We want to grow drug crystals in orbit for pharma customers and bring them back to the ground, because they can't get that product any other way. So I need a small free-flying spacecraft with an entry capsule, twelve a year. Each flight carries a process unit of up to 15.4 kg: six separate samples of at least 4 ml, sealed, stirred, and heated or cooled on command. We also need a base to build, lift and ship the thing on.

It rides on a standard 24-inch rideshare port: 36 quarter-inch bolts on a 609.6 mm circle. The launcher gives 24 V and 16 A for the release. Above the port face we get 2.6 m by 1.2 m by 1.5 m high, and 350 kg fuelled. Take launch as 10 g down, 4 g up and 5 g sideways, and they want the first sideways mode above 40 Hz. In orbit, at about 500 km, it must point itself, turn at 1 degree a second about any axis, talk to S-band stations and have 250 W on a 28 V supply when it faces the sun. Coming home takes 290 m/s. The capsule must survive entry even if it starts out tumbling, touch down below 8 m/s, call for pickup, and weigh no more than 110 kg so the recovery crew can handle it. Nobody on the ground may be able to fire anything by accident.

We have our own machine, sheet-metal, composites and electronics shops, with casting, forging, moulding, printing and coating houses we can call on, and the usual space-hardware suppliers.

**Design reasoning**

**What stands on what**

The launch port, the return engine and the capsule all want the vehicle's axis. I put the engine inside the launch ring, the equipment core above it and the capsule on top, nose up. The alternative is the capsule nose down, with its shield toward the bus. Every hold-down, pusher and cable would then pass through the shield. Nose up, they all enter from the lee side.

Next, the propellant. I take 40 kg of ADN monopropellant: with a specific impulse near 235 s, 235 × 9.81 × ln(300/260) gives 330 m/s at 300 kg. One 44-litre sphere would be about 440 mm across. Above the engine inlet it would fill the core from wall to wall and still lift the capsule by about 90 mm. Two 22-litre spheres, 534 mm out on each side, hang in the deck instead and leave the core free for wheels, nitrogen and valves. They blow down from 24 bar to about 6.

Two 32 mm wings carry the deck's ends down to the core at 28.4 degrees, and the solar panels lie under them. Hinged panels would track the sun better, but they need a release, a latch and room to swing. Fixed ones give 5.5 A each. The panels are clamped to the battery rail, so I count 28.8 V and not their own 46 V: 2 × 5.5 × 28.8 × cos 28.4° = 279 W with the sun on the tail.

**Letting go twice**

At launch, 4 g up on 300 kg pulls with 11.8 kN. Then 14.7 kN sideways, about 0.61 m above the joint on a 0.55 m circle, adds 4 × 14.7 × 0.61/0.55 = 65 kN. The joint must hold about 77 kN.

An outside clamp band would lie over the 36 bolt heads, and its tension goes in one stroke. I turn the clamp inward: six jaws press 8-degree wedge faces over the lips of both rings. A crank on a 100:1 strain wave actuator drives them by six links, which stand at dead centre when shut, so their forces cancel in the crank. Each jaw gets 10 kN, set by a spring ring in its link that closes by 0.21 mm. The clamp is 60/(2 tan(8° + friction angle)): 130 kN on fresh dry film, 101 kN at a friction of 0.15. With 8 kN a jaw, a worn film would leave only 81 kN. At its tommy hole, each link's rod bears 10,000/49 = 204 MPa. Stainless 304 would yield there, so the rod is 42CrMo4, tempered to at least 650 MPa, like the spring ring, in which I estimate 500. The lips lie on each other, so the clamp only squeezes them; the launch pull bends them with about 50 MPa. The crank turns 45 degrees and draws the jaws in by 16.6 mm. Shutting takes an estimated 210 N m against 260 at the 16 A peak; opening takes 58 against 96 rated. Six spring pushers of 146 N, falling to 55 N over 25 mm, then give 15 J, or 0.3 m/s.

The capsule rests by three cups on three cones, each preloaded to 5 kN; I estimate that launch lifts one with at most 2.8 kN. Each seat has a leg that leads the load straight to the deck, so the 3 mm cradle cone isn't alone in carrying it. A release nut draws a fork from under a round stud head, with 1,500 N against about 500 N of friction. The same pusher serves here, so nine are alike.

**Coming home nose first**

The capsule is a 45-degree cone, 900 mm across, with a 220 mm nose radius. A one-piece shield would need a billet or mould of that size. I take a nose cap and two staggered rows of eight tiles, milled dry from billets. The material is C-PICA, carbon felt in phenolic resin, at 0.27 g/cm³. It sits under ceramic fibre board in the parts list, but plain ceramic fibre must not fly. Tiles are just under 25 mm thick and the cap 42 on the axis, in silicone that bears 260 °C. I estimate 180 °C at the hottest bond; an arc-jet coupon has to confirm it. The lee side wears 10 mm of cork-phenolic.

To right itself from a tumble, the capsule needs its mass centre at least 1,016 mm above the port face, and without help it lies too far aft. Stainless ballast of about 23 kg in the nose brings it to an estimated 1,023. That is dead mass, and I accept it because a heavier payload can take its place.

The parachute leaves through the rear face. A gas generator drives a piston in a 230 mm tube: 0.35 MPa on that bore is 14.5 kN. The piston isn't tied to the parachute, and the bridle runs on its cold side. A 7 m canopy with a drag coefficient of 0.8 brings 86 kg down at 6.7 m/s.

Inside, six PTFE vials stand in an aluminium block on three thermoelectric modules, and one turning magnet moves a ball in each. The sealed vessel stands on four phenolic posts. At 10 g, 15.4 kg presses with 1.5 kN, under 1 MPa in the posts. Entry, at an estimated 12.7 g, pulls the other way with 1.9 kN, or 480 N on each post's M6 screw.

**Pointing**

Each of three wheels has a steel flywheel of about 0.0095 kg m², which at 4,000 rpm stores 4 N m s. If all 300 kg sat 0.8 m from the axis, that would still turn it at 1.2 degrees a second. The motor gives 0.055 × 1.5 = 0.08 N m. A circlip holds the upper bearing, because a wave spring of 40 N alone would let the rotor lift at launch. Eight 3 N nitrogen thrusters unload the wheels and steer the burn.

**Making twelve**

Twelve a year pays for jigs and mandrels but few moulds. Deck, floor, frames, wings, radiators and rings are 6061 plate, routed or milled; the frame's lightening pockets share one corner radius of 9 mm. The drill points of the side frames' M6 foot holes just reach the lowest pockets, so those holes are drilled against a stop, 17 mm deep to the drill's tip. Cradle, carrier and backshell are spun from 5052. A spun shell strays by about 0.4 mm, so the backshell has 0.6 of play on the radius, which a poured shim fills. Lock and pusher pieces are turned or milled, apart from the coiled springs. Only the three recess liners are pressed in a mould. Propellant and gas lines are quarter-inch titanium, bent or sawn, and welded; each tank line has an expansion loop. I buy tanks, bottle, engine, valves, actuators, batteries, radios, sensors, cells and parachute.

Most cables between units are sleeved bundles, and none crosses a separation plane: the capsule has a pull-apart connector with a shutter. Separation switches keep the loads off until release. Bus valves and releases need an arming plug as well; on the capsule, a safe plug shorts the initiator.

Assembly goes upward from the handling plate: lock and rings, core, wheels and valve shelf, wings, deck and tanks, radiators, cradle, then the finished capsule. Blankets and solar panels go on last. With a radiator off, a hand reaches the core's wiring through the side frame's windows, 166 by 110 mm. A wheel is 196 across, doesn't pass them, and has to leave upward once the capsule is off. Four M10 hoist points lie in the deck.

**Where it stands against the brief**

- Envelope: met. It measures 2,322 across the panels, 1,037 deep with the sun sensor, and 1,339 high.
- Mass: met by estimate, at 300 kg fuelled.
- Port: bolts met, room missed until the launcher grants it. The 6.6 mm holes pass quarter-inch bolts; our own plate is tapped M6. The lock motor hangs 66 mm below the port face and the six pushers 24 mm, within a 526 mm circle, and the motor's cable must leave there too, since only our plate has a groove for it. The launcher must allow all this, and the brief gives no room there: can we have it?
- Launch loads: to be tested. With a worn dry film the clamp gives 101 kN against 77, 1.3 times the pull, and the pushers' 0.9 kN and every kilogram over 300 come off that margin. A pull test must settle it. The strength of deck, wings and frames isn't shown yet, and has to be worked out for all three loads.
- First mode: missed until the frame's screws are sized. I estimate 38 to 52 Hz, depending on how far the bolted joints open, and the low end misses 40. The screws from ring to deck must keep their joints shut at 5 g sideways; their number and size have to be worked out.
- Power: met at the packs' nominal 28.8 V, with 279 W and a third of the panels' voltage given away. With the packs nearly empty, below 26 V, it falls under 250 W. To hold it there, the power board needs a converter that uses the panels' 46 V.
- Turning rate and return burn: met, at 1.2 degrees a second and 330 m/s. The mass centre lies 3 to 4 mm off the axis, so steering takes up to 430 of the 700 N s of nitrogen. Pointing by star trackers, gyro and wheels is to be tested.
- Process unit: mass and samples met. Each vial holds 4.7 ml. My hardware weighs about 8 kg, which leaves 7 for the customer. Long cooling is to be tested, since the vessel stands on insulating posts and sheds its heat mainly by radiation; its heat balance comes first. Sealing and stirring need tests too: sprung PTFE balls close the vials, and one magnet must move all six stirring balls.
- Capsule: 86 kg, or about 94 with a full payload, met. Landing is then at 7.0 m/s; a drop test must confirm it.
- Entry from a tumble: to be tested. The mass centre has only 7 mm in hand, and I estimate that it loses 1.5 of them as the shield burns away. The tumble must be computed, with its heat on the lee side, and each capsule's mass centre measured.
- Accidental firing: guarded by plugs and switches in series; a test of each one on the finished boards must confirm it. The ring lock has no such switch, though the base hangs from it in a lift: a red cap, screwed over its connector, keeps any supply from it until the launcher's cable goes on. From then until flight the launcher must keep the motor's supply off.
- Radio and pickup call: to be tested. The bus has two S-band radios, and the capsule a third with its antenna in the rear face. Their range has to be worked out.
- Lifting: missed until the hoist rings are chosen and the deck is checked; a proof test must then confirm both. About 560 kg, fuelled and with the base, can hang on two opposite hoist points, with 2.7 kN on each and more as the sling slants. Hoist rings and deck must be rated for that.
- Shipping: not shown. The base has M12 threads along its edges, but the model has no tie-downs, dampers or cover. They have to be chosen for the shocks of the road.

Four things are still open. The model that follows has none of them yet, and all four hold up its release:

1. Size the frame's screws and check its strength.
2. Get the launcher's answers on the room below the port and on the motor's supply.
3. Choose the hoist rings and the shipping gear, and check the deck.
4. Work out cooling, radio range and tumble, and add the panels' converter.

design.py (build123d, millimetres) builds the pieces and their assembly, and ends with product, the parts list, where each made piece names the folder of its shop programs. Its other words: bodies: what moves as one, the first standing still; joins: how the copies of a body hold; joints: a tree, each at 0 in the pose drawn; stops: copies that meet at the end of a range; loops: pins that close a linkage; followers: pushed along until they touch; springs: their two ends; cables: drawn only; order: each copy with the way it comes from, and how far; show: about six seconds of the product at work; yearly: how many are made in a year; spec: the ratings, loads, sizes and flows of such a product; drives: what moves each axis; tools: tool points with their payload. Part 1 of 6:

FILE: design.py
"""Heights count from the launch face, the top of the plate. X runs across the solar panels; the front radiator faces -Y."""

import math
import random
from collections import namedtuple
from functools import cache

from build123d import *


PITCH = {3: 0.5, 4: 0.7, 5: 0.8, 6: 1, 8: 1.25, 10: 1.5, 12: 1.75}  # ISO 261 coarse
CLEARANCE = {3: 3.4, 4: 4.5, 5: 5.5, 6: 6.6, 8: 9}  # ISO 273 medium
FINE = {10: 1, 12: 1, 16: 1.5, 20: 1.5, 26: 1.5}  # ISO 261 fine, for valves, connectors, cones and pushers
WASHERS = {4: (9, 4.3, 0.8), 5: (10, 5.3, 1)}  # ISO 7089: outside, bore and thickness
HOOK_HOLE = 2.5  # for the pin of a hook spanner
STOCK, SKIN, RIB, POCKET_R = 12, 3, 5, 9  # the frame's plates, and the floors, ribs and corners of their pockets

PLATE_X, PLATE_FRONT, PLATE_T, PLATE_CORNER = 640, -675, 70, 25
PLATE_REAR = 545  # as deep as the router's table
PLATE_BORE = 540  # room for the lock motor and the pushers
GRID, GRID_HOLE, GRID_SMALL, GRID_DEEP = 101.6, 12, 6, 20
LUG_X, LUG_PITCH, LUG_W, SCALLOP = 617, 180, 56, 30
EDGE_HOLE, EDGE_ROWS = 8, (-30, -50)
CHANNEL, PORT_PLUG_Y = (12, 10, 375), 440  # the lock motor's cable leaves to the rear

# Launch ring: the 24 inch rideshare port, 36 bolts on 609.6; they are M6 for 1/4 inch
PORT_R, PORT_BOLTS, RING_R = 304.8, 36, 322
LOCK_DECK_R, LOCK_DECK_T = 328, 8
RING_IN, RING_OUT, LOWER_FLANGE, UPPER_FLANGE = 284, 294, 14, 10
SPLIT_Z, RIBBED_Z, FLOOR_Z = 41, 70, 160
SPIGOT_R, SPIGOT_H, SPIGOT_PLAY, LEAD_IN = 289, 3, 0.4, 1
PORT_SPOT = (12, 2)  # spot faces, which leave each bolt room to come out under the upper ring
LIP_R, LIP_T, LIP_ANGLE, LIP_FILLET = 272, 6, 8, 3  # wedge lips inside both rings
HARD_COAT, DRY_FILM = 0.025, 0.015  # the wedge faces are cut under by their coats
RING_RIBS, RING_RIB_T, RING_FOOT, RING_POCKET_R = 72, 3, 6, 10.5
RING_LUG_R, RING_LUG_W, SWITCH_R, SWITCH_STROKE = 214, 32, 224, 3

# Ring lock: an inside clamp band of six jaws. Each presses with 10 kN, and the band clamps the rings with 130 kN on its dry film, or 101 kN at a friction of 0.15;
# launch pulls with 77 kN. Shutting takes about 210 N m for a moment, opening 58 N m
JAWS, JAW_SPAN, JAW_W, JAW_TAIL, JAW_HEAD, JAW_NOSE, JAW_ROOT, JAW_H = 6, 200, 44, 142, 246, 281, 266, 52
JAW_GUIDES, JAW_STEM, JAW_FORK, FORK_GAP, JAW_FILLET, VEE_PLAY, GUIDE_WELL = (152, 221), 11.8, 28, 16, 4, 0.01, 12
JAW_Z = LOCK_DECK_T + 0.1  # shut, a jaw hangs by its V on the lips, clear of the deck and of the guides' heads
CRANK_R, LINK_L, LINK_W, LINK_T, LINK_Z, LOCK_TURN = 45, 150, 24, 15.8, SPLIT_Z - FORK_GAP / 2, 45  # the links push in the plane of the rings' joint
CRANK_EYE, JAW_EYE, EYE_RING, EYE_RING_X, EYE_RING_T = 32, 88, 30, 40, 6  # the ring is the link's spring and its gauge, 47 kN/mm
BUSH_D, BUSH_L = 14, 15  # wrapped PTFE bush, ISO 3547, in an H7 seat
LINK_D, LINK_PITCHES, LINK_ENGAGED, LINK_THREADED = 10, (1.5, 1.25), 13, 22  # a turn of the rod sets the jaw by 0.25
CRANK_D, CRANK_GAP, CRANK_BOLT_R, CRANK_PILOT, PIVOT_SEAT = 120, 1, 24, 20, 7
CRANK_HUB, CRANK_COVER_T = 32, 11.9
JAW_PIN, LINK_ROD, CRANK_H = CRANK_R + LINK_L, LINK_L - CRANK_EYE - JAW_EYE + 2 * LINK_ENGAGED, LINK_Z - LOCK_DECK_T - CRANK_GAP
JAW_TRAVEL = JAW_PIN - CRANK_R * math.cos(math.radians(LOCK_TURN)) - math.sqrt(LINK_L**2 - (CRANK_R * math.sin(math.radians(LOCK_TURN))) ** 2)
Shoulder = namedtuple("Shoulder", "d length thread thread_length neck neck_length head head_height grams")  # ISO 7379
GUIDE, PIVOT = Shoulder(6, 12, 5, 9.5, 3.86, 2.4, 10, 4.5, 6.4), Shoulder(12, 35, 10, 16, 7.69, 2.8, 18, 9, 55)
ACTUATOR_D, ACTUATOR_L, ACTUATOR_BOLT_R, ACTUATOR_PILOT, OUTPUT_D, OUTPUT_L = 142, 66, 64, 90, 76, 24  # strain wave size 32, 100:1

# Spring pusher, one size for launcher and capsule: 146 N stowed, 55 N at the end of its stroke
PUSHER_R, PUSHER_TIP, PUSHER_STROKE = 250, 62, 25
PUSHER_D, PUSHER_FLANGE, PUSHER_THREAD, PUSHER_BORE, PUSHER_ROD = 24, 32, 26, 18.5, 8
PUSHER_NOSE, PUSHER_STOP, PUSHER_TAIL, PLUG_D, PLUG_T, COLLAR_T = 56, 46, -32, 20, 8, 6
SPRING_WIRE, SPRING_D, SPRING_COILS, SPRING_FREE = 2, 17.5, 12, 79
SPRING_Z = PUSHER_TAIL + PLUG_T
SPRING_L = PUSHER_STOP - PUSHER_STROKE - COLLAR_T - SPRING_Z

PULLER_D, PULLER_L, PULLER_THREAD, PULLER_NOSE, PIN_D, PIN_OUT, PIN_STROKE = 24, 39, 12, 6, 6, 22, 18

# Frame
DECK_Z, DECK_X, HALF_W = 582, 916, 250
CORE_Z, UNDER_DECK, FRAME_Y, FRAME_MID = FLOOR_Z + STOCK, DECK_Z - STOCK, HALF_W - STOCK, HALF_W - STOCK / 2
FRAME_FOOT, FRAME_TIP, BULKHEAD_X, OUTRIGGER_X, OUTRIGGER_Z, DECK_BORE = 270, 865, 232, 258, 300, 320
WINDOW_X, WINDOW_Z, WINDOW_SIZE = 128, 478, (166, 110)  # harness windows in the side frames
RAMP_X, RAMP_ANGLE, RAMP_W, RAMP_PITCH, END_SCREW_X = 832, 4, 72, 80, 906
TIP_RIB_X, TIP_RIB_W, TIP_RIB_H = 826, 14, 24
HARNESS_HOLE, HARNESS_X, HARNESS_Y, FLOOR_HOLE, FLOOR_HOLE_X = 22, 335, 216, 12, 205
HOIST_THREAD, HOIST_AT = 10, (770, 175)  # for four hoist rings; a sling from them clears tanks, cradle and capsule
FOOT_SCREWS, FOOT_PITCHES = 8, (36, 42)  # under each side frame and each bulkhead

# Wings and solar panels; s runs up the slope from the panel's inner edge, w stands square on its back
ROOT_X, ROOT_Z, SLOPE = 352, 220, 28.4
WING_S, WING_W, WING_RAIL = (-60, 742), (16, 48), 22
PANEL_L, PANEL_W, PANEL_T, PANEL_SKIN = 910, 984, 18, 1
MOUNT_S, MOUNT_Y, SPOOL_D, SPOOL_FOOT, SPOOL_T = (68, 395, 722), 268, 24, 52, 3
BRACKET_W, BRACKET_OUT, BRACKET_TOP, BRACKET_T, GUSSET, GUSSET_LOW, BRACKET_SCREW_W = 38, 30, 50, 5, 3, 14, 36
INSERT_S, INSERT_Y, INSERT_D, INSERT_FLANGE = (52, 858), 440, 10, 14
LEAD_S, LEAD_Y, LEAD_HOLE, TIE_MOUNT_S = 470, -357, 8, (70, 185, 300, 415)
CELL, CELL_PITCH, CELLS, STRINGS, STRING_T = (40, 80), (42, 84), 20, 11, 0.6
LANE = 10  # the outer strings stand off by this, and the leads and their hole lie in the gap
STRING_YS = [k * CELL_PITCH[1] + LANE * int(k / (STRINGS // 2)) for k in range(-(STRINGS // 2), STRINGS // 2 + 1)]
LANE_Y = (STRING_YS[0] + STRING_YS[1]) / 2

# Radiators
RADIATOR_Y, RADIATOR_T = 376, 4
RADIATOR_EDGE = [(263, 245), (315, 588), (242, 663)]  # foot, side and top corner
RIB_XS, RIB_ZS, RIB_T, RIB_H, RIB_END, RIB_R, RIB_LAND = (-225, -156, -75, 0, 75, 156, 225), (320, 420, 519, 577), 3, 21, 1, 5, 8
PAD_X, PAD_ZS, PAD_SIDE = 156, RIB_ZS[:3], 17
TIE_X, TIE_ZS, TIE_SLOT, TIE_IN, TIE_W, TIE_T = 128, (275, 370, 470, 549), (14, 3), 10, 4.8, 1.3
SPARE_HOLES = [(-123, 431), (-86, 431), (-123, 374), (-86, 374), (-93, 285), (-93, 260), (-16, 285), (-16, 260)]
TRAY_HOLES = [(-25, 501), (-25, 470), (-25, 439), (61, 475), (95, 475), (58, 437), (177, 461), (201, 470), (202, 401), (-185, 430),
              (-181, 330), (-94, 351), (-58, 351), (-185, 285), (-197, 270), (-55, 274), (15, 281), (117, 283), (190, 270), (212, 270)]
RADIATOR_HOLES = [(side * OUTRIGGER_X, z) for side in (-1, 1) for z in (330, 430, 508)]
EARTH_STUDS = [(-286, 553), (265, 596)]

# Electronics
TRAY, TRAY_Z, CASE = (488, 264), 388, (266, 186)
TRAY_H, TRAY_FLOOR, TRAY_WALL, BOSS_D, BOSS_H, LID_T, BOARD_T = 36, 8, 8, 9, 5, 2, 2
POWER_BOARD, POWER_AT, COMPUTER_BOARD, COMPUTER_AT, SEQUENCER_BOARD = (184, 224), (130, 0), (184, 100), (-130, 62), (226, 146)
POWER_HOLES = [(x, y) for x in (-86, 0, 86) for y in (-106, -34, 106)]
COMPUTER_HOLES = [(x, y) for x in (-86, 0, 86) for y in (-44, 44)]
SEQUENCER_HOLES = [(x, y) for x in (-107, 0, 107) for y in (-67, 67)]
POWER_SOCKETS = {**{name: (30 * k - 60, 78) for k, name in enumerate(("panel 1", "pack 1", "pack 2", "ground", "panel 2"))},
                 **{name: (30 * k - 60, 44) for k, name in enumerate(("thrusters", "valves", "capsule", "computer", "heaters"))}, "arming": (-30, -96), "switches": (30, -96)}
COMPUTER_SOCKETS = {name: (26 * k - 65, 20) for k, name in enumerate(("inlet", "wheels", "sensors", "radios", "receivers", "rods"))}
SEQUENCER_SOCKETS = {name: (30 * k - 90, 20) for k, name in enumerate(("pack 3", "inhibits", "ordnance", "umbilical", "beacon", "recorders", "process"))}
SOURCES = ("panel 1", "pack 1", "pack 2", "ground", "panel 2", "pack 3")  # what is live by itself has the larger shell
TRAY_LID_HOLES = [(x, y) for x in (-200, -70, 70, 200) for y in (-128, 128)] + [(-240, 0), (240, 0)]
CASE_LID_HOLES = [(x, y) for x in (-90, 0, 90) for y in (-89, 89)]
CASE_HOLES = [(x, y) for x in (-80, 80) for y in (-45, 45)]
SOCKET_D, SOURCE_D, SOCKET_H = 18, 21, 45  # circular connectors with size 20 contacts, MIL-DTL-38999; each has a key position of its own
GROUND_Z, GROUND_X, GROUND_OUT, GROUND_FOOT, GROUND_SCREWS, GROUND_PLUG = 232, (52, 164), 106, 30, (80, 136), 62
BATTERY, BATTERY_HOLES = (150, 190, 85), [(x, y) for x in (-60, 60) for y in (-80, 80)]
RADIO, RADIO_HOLES = (119, 133, 30), [(x, y) for x in (-52.5, 52.5) for y in (-59.5, 59.5)]
RECEIVER, RECEIVER_AT, RECEIVER_HOLES = (44, 84, 22), (56, 603), [(0, -34), (0, 34)]
GYRO, GYRO_HOLES = (90, 80, 56), [(x, y) for x in (-35, 35) for y in (-30, 30)]
UNIT_PLUG, PLUG_OUT = 14, 16  # a unit's mated plug, and how far it stands out
ROD_D, ROD_L, ROD_H, ROD_HOLES = 24, 300, 26, [(0, -125), (0, -45)]

# Antennas and sensors
ANTENNA_Y, MAST_T, PATCH_T = 487, 6, 7
S_BAND, S_BAND_AT, S_BAND_HOLES = (92, 90), [(-101, 892), (-3, 892)], [(x, y) for x in (-37.5, 37.5) for y in (-37.5, 37.5)]
FEED_CAP_D, FEED_CAP_X, L_BAND_CAP = 16, 34, (12, 52)
L_BAND, L_BAND_AT, L_BAND_HOLES = (130, 130), (-54, 776), [(x, y) for x in (-54, 54) for y in (-54, 54)]
ARM_X, ARM_ROOT_X, ARM_Z, ARM_T, ARM_ANGLES, MAST_HOLES = (-118, 10), (-140, 32), 744, 20, (-106, -98, -90), [(-95, 754), (-13, 754)]
SUN_AT, SUN_TILT, SUN_D, SUN_H, SUN_BLOCK = (-184, 942), 50, 36, 24, (30, 36, 24)
SUN_PLUG, SUN_RUN = (9, 10), ((-140, -445, 755), (-100, -425, 695))  # the sensor's plug, and its cable where that is tied
TRACKER_AT, TRACKER_TILT, TRACKER_D, TRACKER_L, TRACKER_FLANGE = (-665, 543), 25, 40, 122, 56
WEDGE, WEDGE_HOLES, TRACKER_HOLES = (56, 66, 24), [(-10, -14), (10, -14)], [(x, y) for x in (-22, 22) for y in (-22, 22)]

# Reaction wheel
WHEEL_R, WHEEL_BOLT_R, WHEEL_BASE_T, COLUMN_R, COLUMN_H = 98, 91, 6, 29, 47
COVER_R, COVER_H, COVER_T, COVER_BEND, COVER_HOLE, COVER_HOLE_Z = 80, 58, 1.5, 4, 8, 18
BEARING_D, BEARING_BORE, BEARING_W, BEARING_RING, BEARING_ZS, BEARING_PRESS = 26, 10, 8, 15.1, (8, 22), 0.01  # 6000, on a k5 journal; the upper in a K7 seat
BEARING_SLIDE, WAVE_SPRING, WAVE_GAP, WAVE_T = 0.02, (25.5, 21), 1.2, 0.3  # the lower slides in its seat, and a wave spring preloads the pair
CLIP_Z, CLIP_T, CLIP_GROOVE, CLIP_W, CLIP_LUG, CLIP_GAP = 6.5, 1.2, (27.2, 1.3), 2.8, 4.7, 5.3  # DIN 472 26 x 1.2: it leaves that bearing 0.3 to slide
UPPER_CLIP_Z, CLIP_LAND = BEARING_ZS[1] + BEARING_W, 1.8  # a second one holds the upper bearing, and with it the rotor, on its shoulder
STATOR_D, STATOR_Z, STATOR_STACK, STATOR_BORE, WINDING_H, WINDING_RIM, ROTOR_BORE, AIR_GAP = 50, 39, 8, 35, 4, 1.6, 26, 0.6
FLYWHEEL_R, FLYWHEEL_IN, FLYWHEEL_Z, WEB_Z, WEB_T, HUB_BOLT_R, SHAFT_COLLAR = 77, 60, 26, 54, 4, 9.5, 13
DRIVER, DRIVER_Y, DRIVER_HOLES, DRIVER_T, SPACER_H = (70, 38), 50, [(x, y) for x in (-31, 31) for y in (-15, 15)], 1.6, 3

# Propulsion
TUBE_D, TUBE_WALL, TUBE_BEND = 6.35, 0.9, 13  # 1/4 inch
TUBE_BORE, TUBE_SOCKET = 4.5, (6.4, 3)  # a tube stands in its socket to be welded
TANK_X, TANK_R, TANK_FLANGE, TANK_FLANGE_T, TANK_BOLT_R, TANK_BOSS = 534, 175, 197, 6, 188, 192
LINE_Z, SHELF_Z, SHELF_W, LATCH_X, LATCH, LATCH_STUB, OUTLET_STUB = 396, 378, 80, 130, (60, 36, 36), 45, 24
MANIFOLD, MANIFOLD_PORT, MANIFOLD_HOLES, LATCH_HOLES = (60, 50, 36), 18, [(-22, 17), (22, 17)], [(-20, 10), (20, -10)]
LOOP_X, LOOP_W, LOOP_OUT = 300, 60, 70  # a tank line's expansion loop; it also springs to close the welds' gaps
ENGINE_EXIT, ENGINE_INLET, ENGINE_VALVE_D, ENGINE_BOLT_R = 76, 250, 38, 32
CLUSTER_X, CLUSTER_Y, CLUSTER_Z, BLOCK, BLOCK_FOOT, BLOCK_HOLES = 806, 303, 616, (36, 30), (90, 6), [(-9, 78), (9, 78)]
VALVE_D, VALVE_L, VALVE_THREAD, VALVE_NOSE, VALVE_FEED = 30, 32, 10, 6, 9.5
VALVE_SEALS, SEAL_CORD, SEAL_GROOVE = (11, 23), 1, (1.3, 0.8)  # O-rings inside and outside the valve's inlet, squeezed 20%
CHAMBER_D, NOZZLE_X, NOZZLE_L, NOZZLE_EXIT, NOZZLE_THREAD, NOZZLE_STUD = 12, 5, 37, 16, 6, 7
THROAT = 1.5  # 3 N from nitrogen at 10 bar
TEE_Z, TEE_ARM, CROSS_Z, CROSS_OUT, CROSS_X = 530, 12, 604, 864, {-1: 807, 1: 895}
SERVICE_AT, SERVICE_H, GAS_TOP, GAS_KNEE = (335, 165), 34, 848, 652
BOTTLE_AT, BOTTLE_R, BOTTLE_ENDS, BOTTLE_Z = (-110, -30), 73, (-145, 145), 270
BOTTLE_HOLES, BOTTLE_HEAD, BOTTLE_STUB = [(x, y) for x in (-40, 40) for y in (-60, 60)], (40, 50, 40), 15
FEED_LANE, FEED_KNEES, FEED_CLAMP_XS = CROSS_Z - DECK_Z, ((400, LINE_Z), (690, 488)), (90, 200, 330, 470, 570, 660)
FILL_ZS, FILL_D, FILL_L, FILL_THREAD, FILL_STUB = (LINE_Z, BOTTLE_Z), 24, 152, 20, 190  # two posts bring the fill valves out through the rear radiator
HEATER_T, TANK_BAND, SHELF_HEATER, SHELF_HEATER_X = 0.5, (-110, -60), (50, 60), 65
CONNECTOR_AT, CONNECTOR_H, CONNECTOR_L, ANGLE_W, ANGLE_L, ANGLE_T = (722, 212), 33, 70, 28, 30, 4

# Cradle
FLANGE_Z, FLANGE_T, FLANGE_IN, FLANGE_OUT, FLANGE_BOLT_R, FLANGE_BOLTS = 863, 12, 428, 484, 441, 36
SHELL_T, SHELL_BEND = 3, 6  # the cradle and the heat shield's carrier
CRADLE_SEAM, SEAM_BALL, SEAM_DEEP = 14, 6, 0.2  # a fine seam runs down the cone at that angle on each side of a seat; it is engraved
CRADLE_MANDREL = [(205, 0), (266.5, 0), (465, FLANGE_Z - FLANGE_T - DECK_Z - 2 * SHELL_T), (FLANGE_IN, FLANGE_Z - FLANGE_T - DECK_Z - 2 * SHELL_T)]
CRADLE_BOLT_R, CLINCH_HOLE, HEAD_SAG = 238, 8.7, 0.05  # a screw head bridges the hollow of the cone by its sag
FOOT_IN, FOOT_OUT, FOOT_Z, TONGUE_R, TONGUE_W = 214, 263, DECK_Z + SHELL_T + STOCK, 175, 24  # a ring clamps the cradle's foot up to its bend
LEG_W, LEG_T, LEG_TOE, LEG_PAD, LEG_SCREW_R = 32, 22, 238, 10, 248  # each seat stands on it by a leg
SEAT_ANGLES, SEAT_W, SEAT_TOP, SEAT_SCREW, SEAT_POCKET_X = (-135, -15, 105), 95, 871, (466, 30), 397
SEAT_IN, SEAT_BACK, SEAT_FOOT_Z, SEAT_PLATE_Z, SEAT_BOSS_Z, SEAT_BOSS_Y = 334, 386, 743, 857, 843, -14
CUP_R, CUP_D, CUP_MOUTH, CUP_Z, SEAT_PUSHER, SEAT_BOLT, SEAT_ARM = 368, 34, 26, 877, (352, -30), (438, 25), 10
NUT, NUT_Y, NUT_ROOF, NUT_STROKE, NUT_HOLES = (22, 56, 30), -11, 4, 14, [(-6, 38), (6, 38)]
FORK, FORK_Y = (18, 19, 8), -5
STUD_Z, STUD_D, STUD_WAIST, STUD_FILLET, STUD_BORE, STUD_TIP = SEAT_BOSS_Z - NUT_ROOF - FORK[2], 13, 6, 0.75, 14, 8
THIMBLE_D, THIMBLE_BORE, PORT_W, PILOT_D, PILOT_H = 31, 27, 37, 20, 2  # cup and thimble stand in pilots of the payload deck, and pass one port of the liner
CONE_D, CONE_H, CONE_ANGLE, CONE_THREAD, CONE_SHANK, CONE_GAP = 30, 5, 30, 20, 15, 0.5  # it is screwed up against its cup, to 5 kN; launch lifts a cup with 2.8 kN

# Capsule
APEX_Z, NOSE_R, CAPSULE_R, SHOULDER_R = 1430, 220, 450, 25  # a 45 degree cone, with the height at which it would come to a point
TILES, UPPER_PHASE, SEAM, CAP_SEAM_Z, ROW_SEAM_Z, RIM_Z = 8, -120, 2, 1296, 1140, 957
SKIRT_R, UNDERLAY_T, BOND = 425, 0.5, 0.05  # C-PICA tiles of 25 are bonded straight to the carrier, in a bed of RTV silicone that bears 260 C
SKIRT_BEND = SHELL_BEND + SHELL_T  # the tiles' inside corner follows the carrier's shoulder
RIM_SEAL_T = 3  # the backshell's rim squeezes it; a closed-cell sponge, softer than the tiles
CARRIER_Z = CAP_SEAM_Z + SEAM / 2 - SHELL_T
CARRIER_MANDREL = [(10, 0), (96, 0), (430, CARRIER_Z - RIM_Z - SHELL_T), (386, CARRIER_Z - RIM_Z - SHELL_T)]
CARRIER_APEX = CARRIER_Z + CARRIER_MANDREL[1][0] + (SHELL_T + BOND) * math.sqrt(2)
AFT_Z, BACKSHELL_T, BACKSHELL_BEND, ABLATOR_T, BACKSHELL_R = 620, 2, 20, 10, 423
SKIN_Z = AFT_Z - BACKSHELL_T
BACKSHELL_MANDREL = [(121, 0), (219, 0), (391, 206), (BACKSHELL_R, 312), (BACKSHELL_R, RIM_Z - AFT_Z)]  # the metal under the ablator
OUTSIDE = [(0, SKIN_Z - ABLATOR_T), (225, SKIN_Z - ABLATOR_T), (402, 820), (443, RIM_Z)]  # the ablator's face
RECESS_W, RECESS_Z, RECESS_X, RECESS_R, LINER_T, LINER_LAP, LINER_DRAFT, CAMERA_Z = 118, 886, 330, 8, 8, 20, 1, 868
WINDOW_PLAY, SHELL_SCREWS, SCREW_PLUG_D, ARMING_ANGLE, ARMING_Z = 1, 24, 8, 45, 900
VENT_D, VENT_Z, VENT_ANGLES = 4, 940, (-135.5, -133.3)
VENT_HEAD_D = 9
SCREEN_AT, SCREEN_ANGLES, SCREEN_HOLE, SCREEN_D, SCREEN_T = 181, (20, 160, 200, 225, 315, 340), 44, 52, 2  # 3600 mm2 of open mesh vent 170 litres
SHELL_PLAY, RELEASE_FILM, PAYLOAD_LEAD_IN = 0.6, 0.05, 1.5  # on the radius; the spun shell strays by 0.4, and a liquid shim fills what is left
PAYLOAD_R, PAYLOAD_Z, RIM_BOLT_R, RIM_BOLTS = BACKSHELL_R - SHELL_PLAY, RIM_Z - STOCK, 400, 24
HUB_R, HUB_T, RIM_IN, PAD_IN, BAR_W, WEB_R = 146, 11, 391, 333, 14, 6.5  # the payload deck's hub and rim, the cups' pads, the gyro's bars and the corners between them
RAILS, RAIL_T, RAIL_H, RAIL_END, RAIL_BOSS = [(45, 59.5), (105, 59.5), (165, 80)], 7, 36, 380, 13  # three pairs, each by its angle and half its gauge
BATTERY_SPOT, CASE_SPOT, RADIO_SPOT, GYRO_SPOT = (-15, 207), (165, 290), (105, 255), (-135, 250)  # angle and radius; they balance about the axis
PAYLOAD_HOLE_SPOT, PAYLOAD_HOLE_EAR = (45, 165), 34  # harness way through the payload deck
# The ballast brings the mass centre forward of 1020; from 1016 on, shield first is the capsule's only stable attitude. A heavier payload takes its place
BALLAST_R, BALLAST_CONE, BALLAST_H, BALLAST_BOLT_R, BALLAST_BOLTS, BALLAST_SPOT = 93, 38, 48, 78, 8, (12, 4.5)
BALLAST_BOSS_R, BALLAST_BOSS_H = 75, 50  # it hangs over the process unit's lid, inside its connector
SHIM_T, MOUTH_LIP = 1, 4  # the backshell stands on its rim, and a shim of the thickness that suits lies between it and the mortar's mouth
MOUTH_Z = AFT_Z + SHIM_T
CANISTER_R, CANISTER_T, CANISTER_GAP, DOOR_PIN_Z = 115, 2, 0.1, MOUTH_Z + 15  # the tube is turned, and so keeps its glue gap
COLLAR_R, COLLAR_H, PLENUM_COLLAR_H, COLLAR_LAP, SLEEVE_T, COLLAR_BOLT_R = 135, 26, 18, 20, 3.5, 128
DOOR_Z, DOOR_R, DOOR_H, DOOR_WALL, DOOR_RIBS = 597, CANISTER_R - 0.2, 51, 8, 6
BRIM_R, BRIM_T, BRIM_LIP = 146, 8, (7, 2.5)  # the brim covers the bridle's eyes and the backshell's screws
UMBILICAL_AT, UMBILICAL_HOLES, UMBILICAL_FOOT, UMBILICAL_IN, SHUTTER_STROKE = (0, -185), [(-17, 0), (17, 0)], 5, 12, 18
CAPSULE_SWITCH_R, CAPSULE_SWITCH_ANGLES, CAPSULE_SWITCH_Z, WELL_D, WELL_H, WELL_WAY, WELL_THREAD = 185, (45, 135), 625, 22, 23, 7, 12  # the switches lie inside the shell
BEACON_AT, BEACON_D, BEACON_STUD, BEACON_PLUG = (0, 181), 40, 12, 32  # the beacon's antenna looks to the sky under the canopy and after landing
EYES, EYE_PITCH, EYE_ARCH, EYE_WIRE, EYE_FOOT, WEBBING_T = 3, 36, 9, 6, (12, 3), 1.5  # the bridle's three legs hang on eye straps round the mortar's mouth
EYE_R = math.sqrt(COLLAR_BOLT_R**2 - (EYE_PITCH / 2) ** 2)
PLENUM, WAD_T, PACK_R, BLEED_D, GENERATOR_THREAD, GENERATOR_PLUG = 62, 3, 113, 2, 26, 8  # the canister is the parachute's mortar
SABOT_PLAY, SABOT_FLOOR, SABOT_HEAD, SABOT_BORE, SABOT_STOP = 0.2, 3, 12, (216, 225), 3
SABOT_SEAL, SABOT_CORD, SABOT_GROOVE = 225, 3, (4, 2.4)  # the O-ring is squeezed 20%
SABOT_Z = PAYLOAD_Z - PLENUM - SABOT_FLOOR

# Process unit
POST_R, POST_D, POST_H = 95, 24, 65
VESSEL_R, VESSEL_H, VESSEL_FLOOR, VESSEL_WALL, VESSEL_LID_T, VESSEL_PLUG_R = 140, 150, 20, 6, 8, 100
VESSEL_RIM, VESSEL_SCREWS, LID_SEAL, LID_CORD, LID_GROOVE = (18, 20), 16, 248, 3, (4, 2.3)  # the O-ring is squeezed 23%
COOLER, COOLER_R, OVEN_R, OVEN_FOOT, OVEN_BODY_R, OVEN_H, STIRRER_THREAD, OVEN_BOLT_R, CAP_T = (40, 40, 4), 42, 68, 10, 41, 55, 16, 60, 8
VIALS, VIAL_R, VIAL_D, VIAL_H, VIAL_FLOOR, VIAL_BORE, BALL_D = 6, 28, 20, 50, 5, 12, 14
DISCS, DISC_D, DISC_BORE, DISC_T, DISC_FITTED = 8, 10, 5.2, 0.4, 0.6  # DIN 2093 B, pressed 0.1 each to 110 N; the stack follows the vials' creep and growth
PROBE_R, PROBE_THREAD, PROBE_STUD, PROBE_H = 54, 4, 5, 10
STIRRER_SHAFT, MAGNET_D, MAGNET_H, STIR_BALL = 4, 13, 12, 6
VESSEL_Z = RIM_Z + POST_H
OVEN_Z = VESSEL_Z + VESSEL_FLOOR + COOLER[2]
BALL_Z = OVEN_Z + OVEN_H + math.sqrt(BALL_D**2 - VIAL_BORE**2) / 2
CAP_Z = BALL_Z + BALL_D / 2
VIAL_Z = OVEN_Z + OVEN_H - VIAL_H
MAGNET_Z = VIAL_Z + 4

# Blankets. A side blanket's rows: x, then height and stand-off of its lower fold, belly, upper fold and crest
BLANKET_T, HEM_W, NOTCH_W, BLANKET_X, BLANKET_END, BLANKET_OUT, CREASE = 1, 22, 56, 266, 756, 126, 15
TAB, TAB_T, TABS = 24, 0.3, [(352, 28, 0), (646, 34, BLANKET_T)]  # the blankets' earth tabs on a wing's edge: along it, across it, and what lies under them
NECK_D, NECK_Z = 24, 205
BLANKET_XS = (288, 315, 335, 350, 364, 385, 410, 426, 456, 490, 520, 548, 576, 606, 636, 652, 675, 698, 714, 728, 742)
JOIN_ROW = (BLANKET_X, (250, 112), (430, 116), (630, 116), (655, 22))
END_ROW = (BLANKET_END, (500, 4), (530, 5), (565, 5), (598, 5))
TRACKER_ROWS = [JOIN_ROW, (315, (280, 95), (430, 112), (585, 113), (658, 20)), (400, (330, 55), (440, 92), (575, 96), (640, 18)),
                (490, (375, 45), (490, 102), (580, 90), (636, 18)), (570, (415, 40), (500, 74), (605, 100), (642, 18)),
                (665, (465, 38), (518, 84), (604, 104), (640, 18)), (728, (497, 34), (530, 70), (596, 66), (630, 18)), END_ROW]
GYRO_ROWS = [JOIN_ROW, (315, (280, 95), (430, 112), (590, 113), (640, 22)), (400, (330, 50), (450, 66), (560, 110), (622, 30)),
             (500, (380, 42), (468, 80), (530, 114), (622, 28)), (580, (420, 40), (480, 76), (560, 90), (622, 28)),
             (665, (465, 38), (510, 64), (585, 72), (616, 26)), (728, (497, 34), (530, 70), (585, 64), (610, 22)), END_ROW]
ROD_ROWS = [JOIN_ROW, (288, (262, 105), *JOIN_ROW[2:]), (335, (290, 90), (440, 108), (630, 104), (752, 42)), (380, (320, 62), (450, 90), (630, 90), (752, 42)),
            (440, (350, 48), (460, 70), (590, 76), (660, 24)), (560, (410, 40), (485, 64), (580, 68), (622, 22)),
            (665, (465, 38), (510, 62), (585, 66), (616, 22)), (728, (497, 34), (530, 70), (585, 62), (610, 20)), END_ROW]
DOME_ROWS = [(204, 0), (202, 50), (172, 92), (110, 154), (44, 194), (9, 203), (5, 210)]  # radius and height over the deck
DOME_TOP, COLLAR_TOP, COLLAR_TIES = 212, 78, 12
ROOF_END, ROOF_FOOT_R, ROOF_CREST, ROOF_FRONT = 244, 298, (350, 83), 90
APRON_ROWS = [(-BLANKET_X, 212), (-200, 198), (-127, 214), (18, 222), (100, 206), (190, 230), (BLANKET_X, 234)]  # x and height of the sag
APRON_Z, APRON_HEM, APRON_TOP, APRON_OUT, SLEEVES, SLEEVE_R = 175, 184, 252, 116, [(66, 95), (150, 70)], 13
TIP_BLANKET_S = 700
TAPE_W, TAPE_T, TAPE_TOP, TAPE_SEAMS, TAPE_START = 24, 0.2, 160, 8, 10  # over the seams and the hem of a tank's blanket
CREST_TIE_XS = (456, 652)  # on a tracker blanket's upper edge

# Ties on the cables
GROUND_RUN, FLAG_TAIL = ((150, -320, 146), (132, -375, 85)), ((55, 28), (110, 52))  # the second ground cable where it wears its flag, and how far out and up that curls
DECK_LANE, SPLICE_X, SPLICE = (237, 598), 480, (12, 26)  # the thrusters' harness along the deck's edge, and the sleeve on it


# Where the pieces stand

UP, DOWN = (Align.CENTER, Align.CENTER, Align.MIN), (Align.CENTER, Align.CENTER, Align.MAX)
STAND, FLIP, HALF_TURN = Pos(0, 0, PLATE_T), Rot(180, 0, 0), Rot(0, 0, 180)
SIDES = (-1, 1)
CRADLE_LEAN = math.atan2(CRADLE_MANDREL[2][0] - CRADLE_MANDREL[1][0], CRADLE_MANDREL[2][1])


def facing(origin, z_dir, x_dir=None):
    return Plane(origin=origin, x_dir=x_dir, z_dir=z_dir).location


def front(x, y, z):
    """On a face that looks toward -Y; its x is the vehicle's X and its y is up."""
    return facing((x, -y, z), (0, -1, 0), (1, 0, 0))


def behind(x, z):
    """On the front radiator's inner face; its y is up."""
    return facing((x, -RADIATOR_Y, z), (0, 1, 0), (-1, 0, 0))


def both(places):
    return [turn * place for turn in (Location(), HALF_TURN) for place in places]


def polar(count, r, z=0, start=0):
    return [Rot(0, 0, start + 360 * k / count) * Pos(r, 0, z) for k in range(count)]


def above(frames, holes, z=0):
    return [frame * Pos(x, y, z) for frame in frames for x, y in holes]


def below(frames, holes, z):
    return [frame * Pos(x, y, -z) * FLIP for frame in frames for x, y in holes]


def each(frames, *places):
    return [frame * place for frame in frames for place in places]


def wing_z(x, w):
    """Height of the plane w above the right solar panel's back."""
    return ROOT_Z + w / math.cos(math.radians(SLOPE)) + (x - ROOT_X) * math.tan(math.radians(SLOPE))


def wing_x(z, w):
    return ROOT_X + (z - wing_z(ROOT_X, w)) / math.tan(math.radians(SLOPE))


def cradle_r(z):
    """Outside radius of the cradle at that height."""
    return CRADLE_MANDREL[1][0] + math.tan(CRADLE_LEAN) * (z - DECK_Z - SHELL_T) + SHELL_T / math.cos(CRADLE_LEAN)


def on_cradle(angle, z):
    """On the cradle's outside; its x runs round it."""
    return Rot(0, 0, angle) * facing((cradle_r(z), 0, z), (1, 0, -math.tan(CRADLE_LEAN)), (0, 1, 0))


def on_backshell(angle, z):
    """On the outside of the backshell's metal, on its steeper cone."""
    (r0, z0), (r1, z1) = BACKSHELL_MANDREL[2:4]
    lean = (r1 - r0) / (z1 - z0)
    return Rot(0, 0, angle) * facing((r0 + lean * (z - AFT_Z - z0), 0, z), (1, 0, -lean), (0, 1, 0)) * Pos(0, 0, BACKSHELL_T)


def radiator_x(z):
    (x0, z0), (x1, z1), _ = RADIATOR_EDGE
    return x0 + (x1 - x0) * (z - z0) / (z1 - z0)


def tie_places():
    """On the radiator's rim: x along it, y pointing out."""
    foot, side, top = (Vector(*corner) for corner in RADIATOR_EDGE)
    right = [(Vector(TIE_X, foot.Y), Vector(-1, 0)), (Vector(TIE_X, top.Y), Vector(1, 0)), ((side + top) / 2, side - top)]
    right += [(Vector(radiator_x(z), z), foot - side) for z in TIE_ZS]
    return [facing((s * at.X, at.Y, 0), (0, 0, 1), (along.X, s * along.Y, 0)) for s in SIDES for at, along in right]


def feed_clamp(x):
    """On the front frame, under the feed line."""
    (x0, z0), (x1, z1) = FEED_KNEES
    rise = (z1 - z0) / (x1 - x0) if abs(x) > x0 else 0
    return facing((x, -HALF_W, z0 + rise * (abs(x) - x0)), (0, -1, 0), (-math.copysign(rise, x), 0, 1))


WING = Pos(ROOT_X, 0, ROOT_Z) * Rot(0, -SLOPE, 0)
WINGS = both([WING])
RADIATOR = front(0, RADIATOR_Y, 0)
DECK = Pos(0, 0, DECK_Z)
RAMP = Pos(RAMP_X, 0, 0) * Rot(0, RAMP_ANGLE, 0)
MAST = front(0, ANTENNA_Y, 0)
SUN_SEAT = Pos(0, 0, SUN_BLOCK[2]) * Rot(-SUN_TILT, 0, 0)
TRACKER_SEAT = Pos(0, 0, WEDGE[2]) * Rot(-TRACKER_TILT, 0, 0)
PAYLOAD = Pos(0, 0, PAYLOAD_Z)
TILE = Pos(APEX_Z - ROW_SEAM_Z, 0, ROW_SEAM_Z) * Rot(0, 45, 0)
SEATS = [Rot(0, 0, angle) for angle in SEAT_ANGLES]
JAW_LINES = polar(JAWS, 0, start=180 / JAWS)
HARNESS_WAYS = [(a * HARNESS_X, b * HARNESS_Y) for a in SIDES for b in SIDES]
HOIST_HOLES = [(a * HOIST_AT[0], b * HOIST_AT[1]) for a in SIDES for b in SIDES]
MOUNTS = [(s, side * MOUNT_Y) for s in MOUNT_S for side in SIDES]
INSERTS = [(s, side * INSERT_Y) for s in INSERT_S for side in SIDES]
CLUSTERS = both([Pos(side * CLUSTER_X, -CLUSTER_Y, CLUSTER_Z) for side in SIDES])
VALVES = each(CLUSTERS, *[facing((side * BLOCK[0] / 2, 0, 0), (side, 0, 0), (0, 0, -1)) for side in SIDES])

ANGLES = both([Pos(CONNECTOR_AT[0], side * CONNECTOR_AT[1], DECK_Z) for side in SIDES]) + [Pos(0, PORT_PLUG_Y, 0) * Rot(0, 0, 90)]
WHEELS = [facing((BULKHEAD_X - STOCK / 2, 139, 468), (-1, 0, 0), (0, 0, -1)), facing((-110, FRAME_Y, 290), (0, -1, 0), (1, 0, 0)), Pos(112, -128, CORE_Z) * Rot(0, 0, 90)]
PUSHERS = polar(JAWS, PUSHER_R, LOCK_DECK_T) + above(SEATS, [SEAT_PUSHER], SEAT_TOP)
PULLERS, NUTS = both([facing((COLLAR_R, 0, DOOR_PIN_Z), (1, 0, 0))]), above(SEATS, [(CUP_R, 0)], SEAT_BOSS_Z)
CAPSULE_SWITCHES = [Rot(0, 0, angle) * Pos(CAPSULE_SWITCH_R, 0) for angle in CAPSULE_SWITCH_ANGLES]
SWITCHES = polar(2, SWITCH_R, LOCK_DECK_T) + each(CAPSULE_SWITCHES, Pos(0, 0, CAPSULE_SWITCH_Z))
SCREENS = [Rot(0, 0, angle) * Pos(SCREEN_AT, 0, AFT_Z) for angle in SCREEN_ANGLES]
BRIDLE = polar(EYES, 0, start=90)
RISER_EYES = each(BRIDLE, Pos(EYE_R, 0, SKIN_Z) * FLIP)
PAYLOAD_HOLE = Rot(0, 0, PAYLOAD_HOLE_SPOT[0]) * Pos(PAYLOAD_HOLE_SPOT[1], 0)
SHELL_SPOTS = each(polar(SHELL_SCREWS, 0, start=90 / SHELL_SCREWS), facing((BACKSHELL_R + BACKSHELL_T, 0, PAYLOAD_Z + STOCK / 2), (1, 0, 0)))
VENTS = [Rot(0, 0, angle) * facing((BACKSHELL_R + BACKSHELL_T, 0, VENT_Z), (1, 0, 0)) for angle in VENT_ANGLES]
ARMING = on_backshell(ARMING_ANGLE, ARMING_Z)
FLANGE_HOLES = polar(FLANGE_BOLTS, FLANGE_BOLT_R, start=5)
LIP_HOLES = [place for k, place in enumerate(FLANGE_HOLES) if all((5 + 10 * k - angle) % 360 for angle in SEAT_ANGLES)]
TRAY_AT = behind(0, TRAY_Z)
BOARD_Z = TRAY_FLOOR + BOSS_H


def aft(angle, r):
    """On the payload deck's rear face; its x points outward."""
    return PAYLOAD * Rot(0, 0, angle) * Pos(r, 0, 0) * FLIP


def fore(angle, r):
    """On the payload deck's rails; its x points outward."""
    return PAYLOAD * Rot(0, 0, angle) * Pos(r, 0, RAIL_H)


def on_run(start, end, share):
    """On a cable between two of its corners; its z runs along it."""
    run = Vector(end) - Vector(start)
    return facing(Vector(start) + run * share, run, run.cross(Vector(0, 1, 0)))


CASE_AT = aft(*CASE_SPOT) * Rot(0, 0, 90)
POWER = TRAY_AT * Pos(*POWER_AT, BOARD_Z)
COMPUTER, SEQUENCER = TRAY_AT * Pos(*COMPUTER_AT, BOARD_Z), CASE_AT * Pos(0, 0, BOARD_Z)
SOCKETS = {name: pcb * Pos(*spot, BOARD_T) for pcb, spots in ((POWER, POWER_SOCKETS), (COMPUTER, COMPUTER_SOCKETS), (SEQUENCER, SEQUENCER_SOCKETS)) for name, spot in spots.items()}
OUTLETS = [name for name in SOCKETS if name not in SOURCES]
GROUND = Pos(0, -HALF_W, GROUND_Z)
BATTERIES = [HALF_TURN * behind(side * 110, 370) for side in SIDES] + [fore(*BATTERY_SPOT)]
RADIOS = [behind(side * 141.5, 594) for side in SIDES] + [aft(*RADIO_SPOT)]
GYROS = [front(500, HALF_W, 520), aft(*GYRO_SPOT)]
RODS = [Pos(0, 130, CORE_Z) * Rot(0, 0, 90), Pos(800, 0, DECK_Z), HALF_TURN * front(358, HALF_W, 586)]
WEDGES = both([front(TRACKER_AT[0], HALF_W, TRACKER_AT[1])])
PATCHES = [place * Rot(0, 0, 180 * k) for k, place in enumerate(above([MAST], S_BAND_AT, MAST_T))]
LATCHES = both([Pos(LATCH_X, 0, SHELF_Z)])
TANKS = both([Pos(TANK_X, 0, DECK_Z)])
FILL_POSTS = [facing((MANIFOLD_PORT, HALF_W, z), (0, 1, 0)) for z in FILL_ZS]
BOTTLE = Pos(*BOTTLE_AT, CORE_Z)
VESSEL = Pos(0, 0, VESSEL_Z)

PLACES = {
    "Handling plate": [Location()],
    "Lock deck": [Location()],
    "Lower ring": [Location()],
    "Lock motor": [Location()],
    "Lock motor shaft": [Location()],
    "Lock crank": [Pos(0, 0, LOCK_DECK_T + CRANK_GAP)],
    "Crank eye": each(JAW_LINES, Pos(CRANK_R, 0, LINK_Z)),
    "Jaw eye": each(JAW_LINES, Pos(JAW_PIN, 0, LINK_Z) * HALF_TURN),
    "Pivot bush": [line * Pos(x, 0, LINK_Z + (LINK_T - BUSH_L) / 2) for x in (CRANK_R, JAW_PIN) for line in JAW_LINES],
    "Crank cover": [Pos(0, 0, LINK_Z)],
    "Lock link": each(JAW_LINES, facing((CRANK_R + CRANK_EYE - LINK_ENGAGED, 0, LINK_Z + LINK_T / 2), (1, 0, 0), (0, 1, 0))),
    "Link nut": each(JAW_LINES, facing((JAW_PIN - JAW_EYE, 0, LINK_Z + LINK_T / 2), (-1, 0, 0), (0, 1, 0))),
    "Clamp jaw": each(JAW_LINES, Pos(0, 0, JAW_Z)),
    "Guide screw": above(JAW_LINES, [(x, 0) for x in JAW_GUIDES], LOCK_DECK_T),
    "Crank pivot": above(JAW_LINES, [(CRANK_R, 0)], LINK_Z - PIVOT_SEAT),
    "Jaw pivot": above(JAW_LINES, [(JAW_PIN, 0)], LINK_Z - PIVOT_SEAT),
    "Pusher housing": PUSHERS,
    "Pusher plunger": PUSHERS,
    "Pusher spring": each(PUSHERS, Pos(0, 0, SPRING_Z)),
    "Pusher plug": each(PUSHERS, Pos(0, 0, PUSHER_TAIL)),
    "Upper ring": [Location()],
    "Ribbed ring": [Pos(0, 0, RIBBED_Z)],
    "Separation switch": SWITCHES,
    "Switch plunger": SWITCHES,
    "Switch nut": polar(2, SWITCH_R, RIBBED_Z + RING_FOOT) + each(CAPSULE_SWITCHES, Pos(0, 0, AFT_Z + WELL_H)),
    "Switch well": each(CAPSULE_SWITCHES, Pos(0, 0, AFT_Z)),
    "Floor": [Pos(0, 0, FLOOR_Z)],
    "Side frame": both([front(0, FRAME_Y, 0)]),
    "Bulkhead": both([facing((BULKHEAD_X - STOCK / 2, 0, 0), (1, 0, 0), (0, 1, 0))]),
    "Outrigger": both([facing((side * OUTRIGGER_X + STOCK / 2, -HALF_W, 0), (-1, 0, 0), (0, -1, 0)) for side in SIDES]),
    "Valve shelf": [Pos(0, 0, SHELF_Z)],
    "Wing": WINGS,
    "Tip rib": both([Pos(TIP_RIB_X, 0, UNDER_DECK)]),
    "Deck": [DECK],
    "Harness bush": above([DECK], HARNESS_WAYS) + [PAYLOAD * PAYLOAD_HOLE * Pos(0, 0, STOCK)],
    "Floor bush": polar(2, FLOOR_HOLE_X, CORE_Z),
    "Frame bush": [front(0, HALF_W, LINE_Z)],
    "Front radiator": [RADIATOR],
    "Rear radiator": [HALF_TURN * RADIATOR],
    "Blanket tie": each(both([RADIATOR]), *tie_places()),
    "Radiator washer": both(above([RADIATOR], RADIATOR_HOLES, RADIATOR_T)),
    "Tray washer": above([RADIATOR], TRAY_HOLES, RADIATOR_T),
    "Earth nut": below([RADIATOR], EARTH_STUDS, 0),
    "Wheel base": WHEELS,
    "Wheel cover": each(WHEELS, Pos(0, 0, WHEEL_BASE_T + COVER_H) * FLIP),
    "Grommet": each(WHEELS, facing((0, COVER_R + COVER_T, COVER_HOLE_Z), (0, 1, 0))),
    "Wheel bearing outer ring": each(WHEELS, *[Pos(0, 0, z) for z in BEARING_ZS]),
    "Wheel bearing inner ring": each(WHEELS, *[Pos(0, 0, z) for z in BEARING_ZS]),
    "Wheel spacer": each(WHEELS, Pos(0, 0, BEARING_ZS[0] + BEARING_W)),
    "Wave spring": each(WHEELS, Pos(0, 0, BEARING_ZS[0] + BEARING_W - 0.1)),
    "Bearing clip": each(WHEELS, Pos(0, 0, CLIP_Z), Pos(0, 0, UPPER_CLIP_Z)),
    "Wheel shaft": WHEELS,
    "Wheel washer": each(WHEELS, Pos(0, 0, BEARING_ZS[0] - 1.6)),
    "Wheel stator": each(WHEELS, Pos(0, 0, STATOR_Z)),
    "Wheel rotor": each(WHEELS, Pos(0, 0, STATOR_Z)),
    "Flywheel": WHEELS,
    "Wheel driver board": each(WHEELS, Pos(0, DRIVER_Y, WHEEL_BASE_T + SPACER_H)),
    "Board spacer": above(each(WHEELS, Pos(0, DRIVER_Y, WHEEL_BASE_T)), DRIVER_HOLES),
    "Tank": TANKS,
    "Latch valve": LATCHES,
    "Manifold": [Pos(0, 0, SHELF_Z)],
    "Pressure transducer": [Pos(-MANIFOLD_PORT, 0, SHELF_Z + MANIFOLD[2])],
    "Service valve": [Pos(side * SERVICE_AT[0], SERVICE_AT[1], DECK_Z) * Rot(0, 0, 90) for side in SIDES],
    "Fill post": FILL_POSTS,
    "Fill valve": [FILL_POSTS[0] * Pos(0, 0, FILL_L)],
    "Charge valve": [FILL_POSTS[1] * Pos(0, 0, FILL_L)],
    "Gas bottle": [BOTTLE],
    "Tank heater": TANKS,
    "Shelf heater": both([Pos(SHELF_HEATER_X, 0, SHELF_Z)]),
    "Engine": [Pos(0, 0, FLOOR_Z)],
    "Thruster block": CLUSTERS,
    "Thruster valve": VALVES,
    "Inner valve seal": each(VALVES, Pos(0, 0, SEAL_GROOVE[1] / 2)),
    "Outer valve seal": each(VALVES, Pos(0, 0, SEAL_GROOVE[1] / 2)),
    "Nozzle": each(CLUSTERS, Pos(NOZZLE_X, 0, BLOCK[1] / 2), facing((-NOZZLE_X, -BLOCK[1] / 2, 0), (0, -1, 0), (1, 0, 0))),
    "Feed tee": [Pos(side * CLUSTER_X, -CLUSTER_Y, TEE_Z) for side in SIDES] + [facing((0, -HALF_W - FEED_LANE, LINE_Z), (0, 1, 0), (1, 0, 0))],
    "Tank line": both([facing((LATCH_X + LATCH_STUB, 0, LINE_Z), (1, 0, 0), (0, 1, 0))]),
    "Valve line": both([facing((MANIFOLD[0] / 2 - TUBE_SOCKET[1], 0, LINE_Z), (1, 0, 0))]),
    "Engine line": [Pos(0, 0, ENGINE_INLET)],
    "Fill line": [facing((MANIFOLD_PORT, MANIFOLD[1] / 2 - TUBE_SOCKET[1], LINE_Z), (0, 1, 0))],
    "Charge line": [Location()],
    "Supply line": [Location()],
    "Riser line": [Pos(side * CLUSTER_X, -CLUSTER_Y, TEE_Z + TEE_ARM) for side in SIDES],
    "Gas line": [Pos(side * TANK_X, 0, 0) * Rot(0, 0, math.degrees(math.atan2(SERVICE_AT[1], side * (SERVICE_AT[0] - TANK_X)))) for side in SIDES],
    "Left feed line": [Location()],
    "Right feed line": [Location()],
    "Left cross line": [Location()],
    "Right cross line": [Location()],
    "Line standoff": [Pos(side * CROSS_X[side], y, DECK_Z) for side in SIDES for y in (0, RAMP_PITCH)],
    "Feed clamp": [feed_clamp(side * x) for side in SIDES for x in FEED_CLAMP_XS],
    "Connector bracket": ANGLES,
    "Bulkhead connector": each(ANGLES, facing((0, 0, CONNECTOR_H), (-1, 0, 0))) + [VESSEL * Pos(0, VESSEL_PLUG_R, VESSEL_H + VESSEL_LID_T)],
    "Blanking cap": each(ANGLES[-1:], facing((0, 0, CONNECTOR_H), (1, 0, 0))),
    "Avionics tray": [TRAY_AT],
    "Tray lid": [TRAY_AT * Pos(0, 0, TRAY_H)],
    "Power board": [POWER],
    "Computer board": [COMPUTER],
    "Sequencer board": [SEQUENCER],
    "Board socket": [SOCKETS[name] for name in OUTLETS],
    "Source socket": [SOCKETS[name] for name in SOURCES],
    "Ground bracket": [GROUND],
    "Ground connector": below([GROUND], [(x, -out) for x, out in SLEEVES], 0),
    "Battery": BATTERIES,
    "Radio": RADIOS,
    "Navigation receiver": [behind(side * RECEIVER_AT[0], RECEIVER_AT[1]) for side in SIDES],
    "Gyro": GYROS,
    "Torque rod": RODS,
    "Tracker wedge": WEDGES,
    "Star tracker": each(WEDGES, TRACKER_SEAT),
    "Antenna arm": [Pos(0, 0, ARM_Z)],
    "Antenna plate": [MAST],
    "S-band antenna": PATCHES,
    "Navigation antenna": [MAST * Pos(*L_BAND_AT, MAST_T)],
    "Antenna washer": above([MAST * Pos(*L_BAND_AT, MAST_T)], L_BAND_HOLES, PATCH_T),
    "Sun sensor block": [MAST * Pos(*SUN_AT, MAST_T)],
    "Sun sensor": [MAST * Pos(*SUN_AT, MAST_T) * SUN_SEAT],
    "Panel skin": each(WINGS, Pos(0, 0, -PANEL_SKIN), Pos(0, 0, -PANEL_T)),
    "Panel core": each(WINGS, Pos(0, 0, PANEL_SKIN - PANEL_T)),
    "Cell string": below(WINGS, [(PANEL_L / 2, y) for y in STRING_YS], PANEL_T),
    "Panel spool": above(WINGS, MOUNTS),
    "Panel insert": above(WINGS, INSERTS),
    "Panel bush": [wing * Pos(LEAD_S, side * LANE_Y, 0) for wing, side in zip(WINGS, (1, -1))],
    "Panel bracket": each(WINGS, *[facing((s, side * HALF_W, 0), (0, side, 0), (-side, 0, 0)) for s in MOUNT_S for side in SIDES]),
    "Tie mount": [wing * Pos(s, side * LEAD_Y, 0) for wing, side in zip(WINGS, (1, -1)) for s in TIE_MOUNT_S],
    "Cradle": [Pos(0, 0, DECK_Z + SHELL_T)],
    "Foot ring": [Pos(0, 0, FOOT_Z - STOCK)],
    "Cradle nut": each([Pos(0, 0, FLANGE_Z - FLANGE_T - SHELL_T)], *[place * FLIP for place in LIP_HOLES]),
    "Cradle flange": [Pos(0, 0, FLANGE_Z - FLANGE_T)],
    "Capsule seat": SEATS,
    "Seat cone": above(SEATS, [(CUP_R, 0)], SEAT_TOP + CONE_GAP),
    "Release nut": NUTS,
    "Release nut jaw": NUTS,
    "Pin puller": PULLERS,
    "Pin puller pin": PULLERS,
    "Umbilical plug": [Pos(*UMBILICAL_AT, DECK_Z)],
    "Nose cap": [Pos(0, 0, CAP_SEAM_Z + SEAM / 2)],
    "Shield underlay": [Location()],
    "Upper tile": each(polar(TILES, 0, start=UPPER_PHASE + 180 / TILES), TILE),
    "Lower tile": each(polar(TILES, 0, start=UPPER_PHASE), TILE),
    "Upper seam": each(polar(TILES, 0, start=UPPER_PHASE), front(0, -SEAM / 2, 0)),
    "Lower seam": each(polar(TILES, 0, start=UPPER_PHASE + 180 / TILES), front(0, -SEAM / 2, 0)),
    "Cap seam": [Pos(0, 0, CAP_SEAM_Z - SEAM / 2)],
    "Row seam": [Pos(0, 0, ROW_SEAM_Z - SEAM / 2)],
    "Rim seal": [Pos(0, 0, RIM_Z + SEAM - RIM_SEAL_T)],
    "Carrier shell": [Pos(0, 0, CARRIER_Z) * FLIP],
    "Carrier nut": polar(RIM_BOLTS, RIM_BOLT_R, RIM_Z + SHELL_T, 7.5),
    "Ballast": [Pos(0, 0, CARRIER_Z)],
    "Payload deck": [PAYLOAD],
    "Backshell": [Pos(0, 0, AFT_Z)],
    "Recess liner": SEATS,
    "Backshell ablator": [Location()],
    "Screw plug": each(SHELL_SPOTS, Pos(0, 0, 4)),
    "Rim shim": [PAYLOAD],
    "Vent filter": VENTS,
    "Vent screen": SCREENS,
    "Beacon antenna": [Pos(*BEACON_AT, SKIN_Z)],
    "Beacon nut": [Pos(*BEACON_AT, AFT_Z)],
    "Arming socket": [ARMING],
    "Arming plug": [ARMING],
    "Port seal": SEATS,
    "Pusher thimble": above(SEATS, [SEAT_PUSHER], RECESS_Z),
    "Hold-down cup": above(SEATS, [(CUP_R, 0)], CUP_Z),
    "Lock stud": above(SEATS, [(CUP_R, 0)], STUD_Z),
    "Camera": [SEATS[0] * facing((RECESS_X - LINER_T, 0, CAMERA_Z), (-1, 0, 0), (0, 1, 0))],
    "Umbilical socket": [Pos(*UMBILICAL_AT, SKIN_Z)],
    "Umbilical shutter": [Pos(*UMBILICAL_AT, SKIN_Z + UMBILICAL_IN)],
    "Umbilical nut": [Pos(*UMBILICAL_AT, AFT_Z)],
    "Canister": [Pos(0, 0, MOUTH_Z + COLLAR_H)],
    "Canister collar": [Pos(0, 0, MOUTH_Z)],
    "Collar shim": [Pos(0, 0, AFT_Z)],
    "Plenum collar": [PAYLOAD * FLIP],
    "Parachute door": [Pos(0, 0, DOOR_Z)],
    "Parachute": [Pos(0, 0, DOOR_Z + DOOR_H)],
    "Mortar wad": [Pos(0, 0, SABOT_Z - WAD_T)],
    "Sabot": [Pos(0, 0, SABOT_Z)],
    "Sabot seal": [Pos(0, 0, SABOT_Z + SABOT_HEAD / 2)],
    "Gas generator": [PAYLOAD * FLIP],
    "Riser eye": RISER_EYES,
    "Sequencer case": [CASE_AT],
    "Sequencer lid": [CASE_AT * Pos(0, 0, TRAY_H)],
    "Insulating post": polar(4, POST_R, RIM_Z, 45),
    "Process vessel": [VESSEL],
    "Vessel lid": [VESSEL * Pos(0, 0, VESSEL_H)],
    "Lid seal": [VESSEL * Pos(0, 0, VESSEL_H + LID_GROOVE[1] / 2)],
    "Thermoelectric module": polar(3, COOLER_R, VESSEL_Z + VESSEL_FLOOR),
    "Vial block": [Pos(0, 0, OVEN_Z)],
    "Vial": polar(VIALS, VIAL_R, VIAL_Z, 30),
    "Stir ball": polar(VIALS, VIAL_R, VIAL_Z + VIAL_FLOOR + STIR_BALL / 2, 30),
    "Vial ball": polar(VIALS, VIAL_R, BALL_Z, 30),
    "Vial cap": [Pos(0, 0, CAP_Z)],
    "Cap spring": polar(3, OVEN_BOLT_R, CAP_Z + CAP_T, 60),
    "Temperature probe": polar(1, PROBE_R, OVEN_Z + OVEN_FOOT, 120),
    "Stirrer drive": [Pos(0, 0, CAP_Z + CAP_T)],
    "Stirrer shaft": [Pos(0, 0, MAGNET_Z)],
    "Stirrer magnet": [Pos(0, 0, MAGNET_Z)],
    "Tank blanket": TANKS,
    "Tracker blanket": both([front(0, HALF_W, 0)]),
    "Gyro blanket": [front(0, HALF_W, 0)],
    "Rod blanket": [HALF_TURN * front(0, HALF_W, 0)],
    "Collar blanket": [DECK],

    "Collar tie": [on_cradle(360 * (k + 0.25) / COLLAR_TIES, DECK_Z + COLLAR_TOP + 10) for k in range(COLLAR_TIES)],
    "Roof blanket": both([DECK]),
    "Apron blanket": both([front(0, HALF_W, 0)]),
    "Tip blanket": both([front(0, HALF_W, 0), facing((0, -HALF_W - BLANKET_T, 0), (0, 1, 0), (-1, 0, 0))]),
    "Earth tab": each(WINGS, *[facing((s, side * (HALF_W + under), w), (0, side, 0), (1, 0, 0)) for s, w, under in TABS for side in SIDES]),
    "Neck tie": each(TANKS, Pos(0, 0, NECK_Z)),
    "Blanket tape": TANKS,
    "Harness tie": [on_run(*SUN_RUN, 0.4)],
    "Flag tie": [on_run(*GROUND_RUN, 0.6)],
    "Harness sleeve": [facing((SPLICE_X, -DECK_LANE[0], DECK_LANE[1]), (1, 0, 0))],
}

# Screwed joints. Each place is the middle of a head's bearing face; grip is the length from there to the tapped piece.
# Every screw goes in with thread-locking compound, which is listed as a join only where nothing else holds the screw
Screws = namedtuple("Screws", "standard d length grip places")
CAP, BUTTON, SUNK = "ISO4762", "ISO7380", "ISO10642"
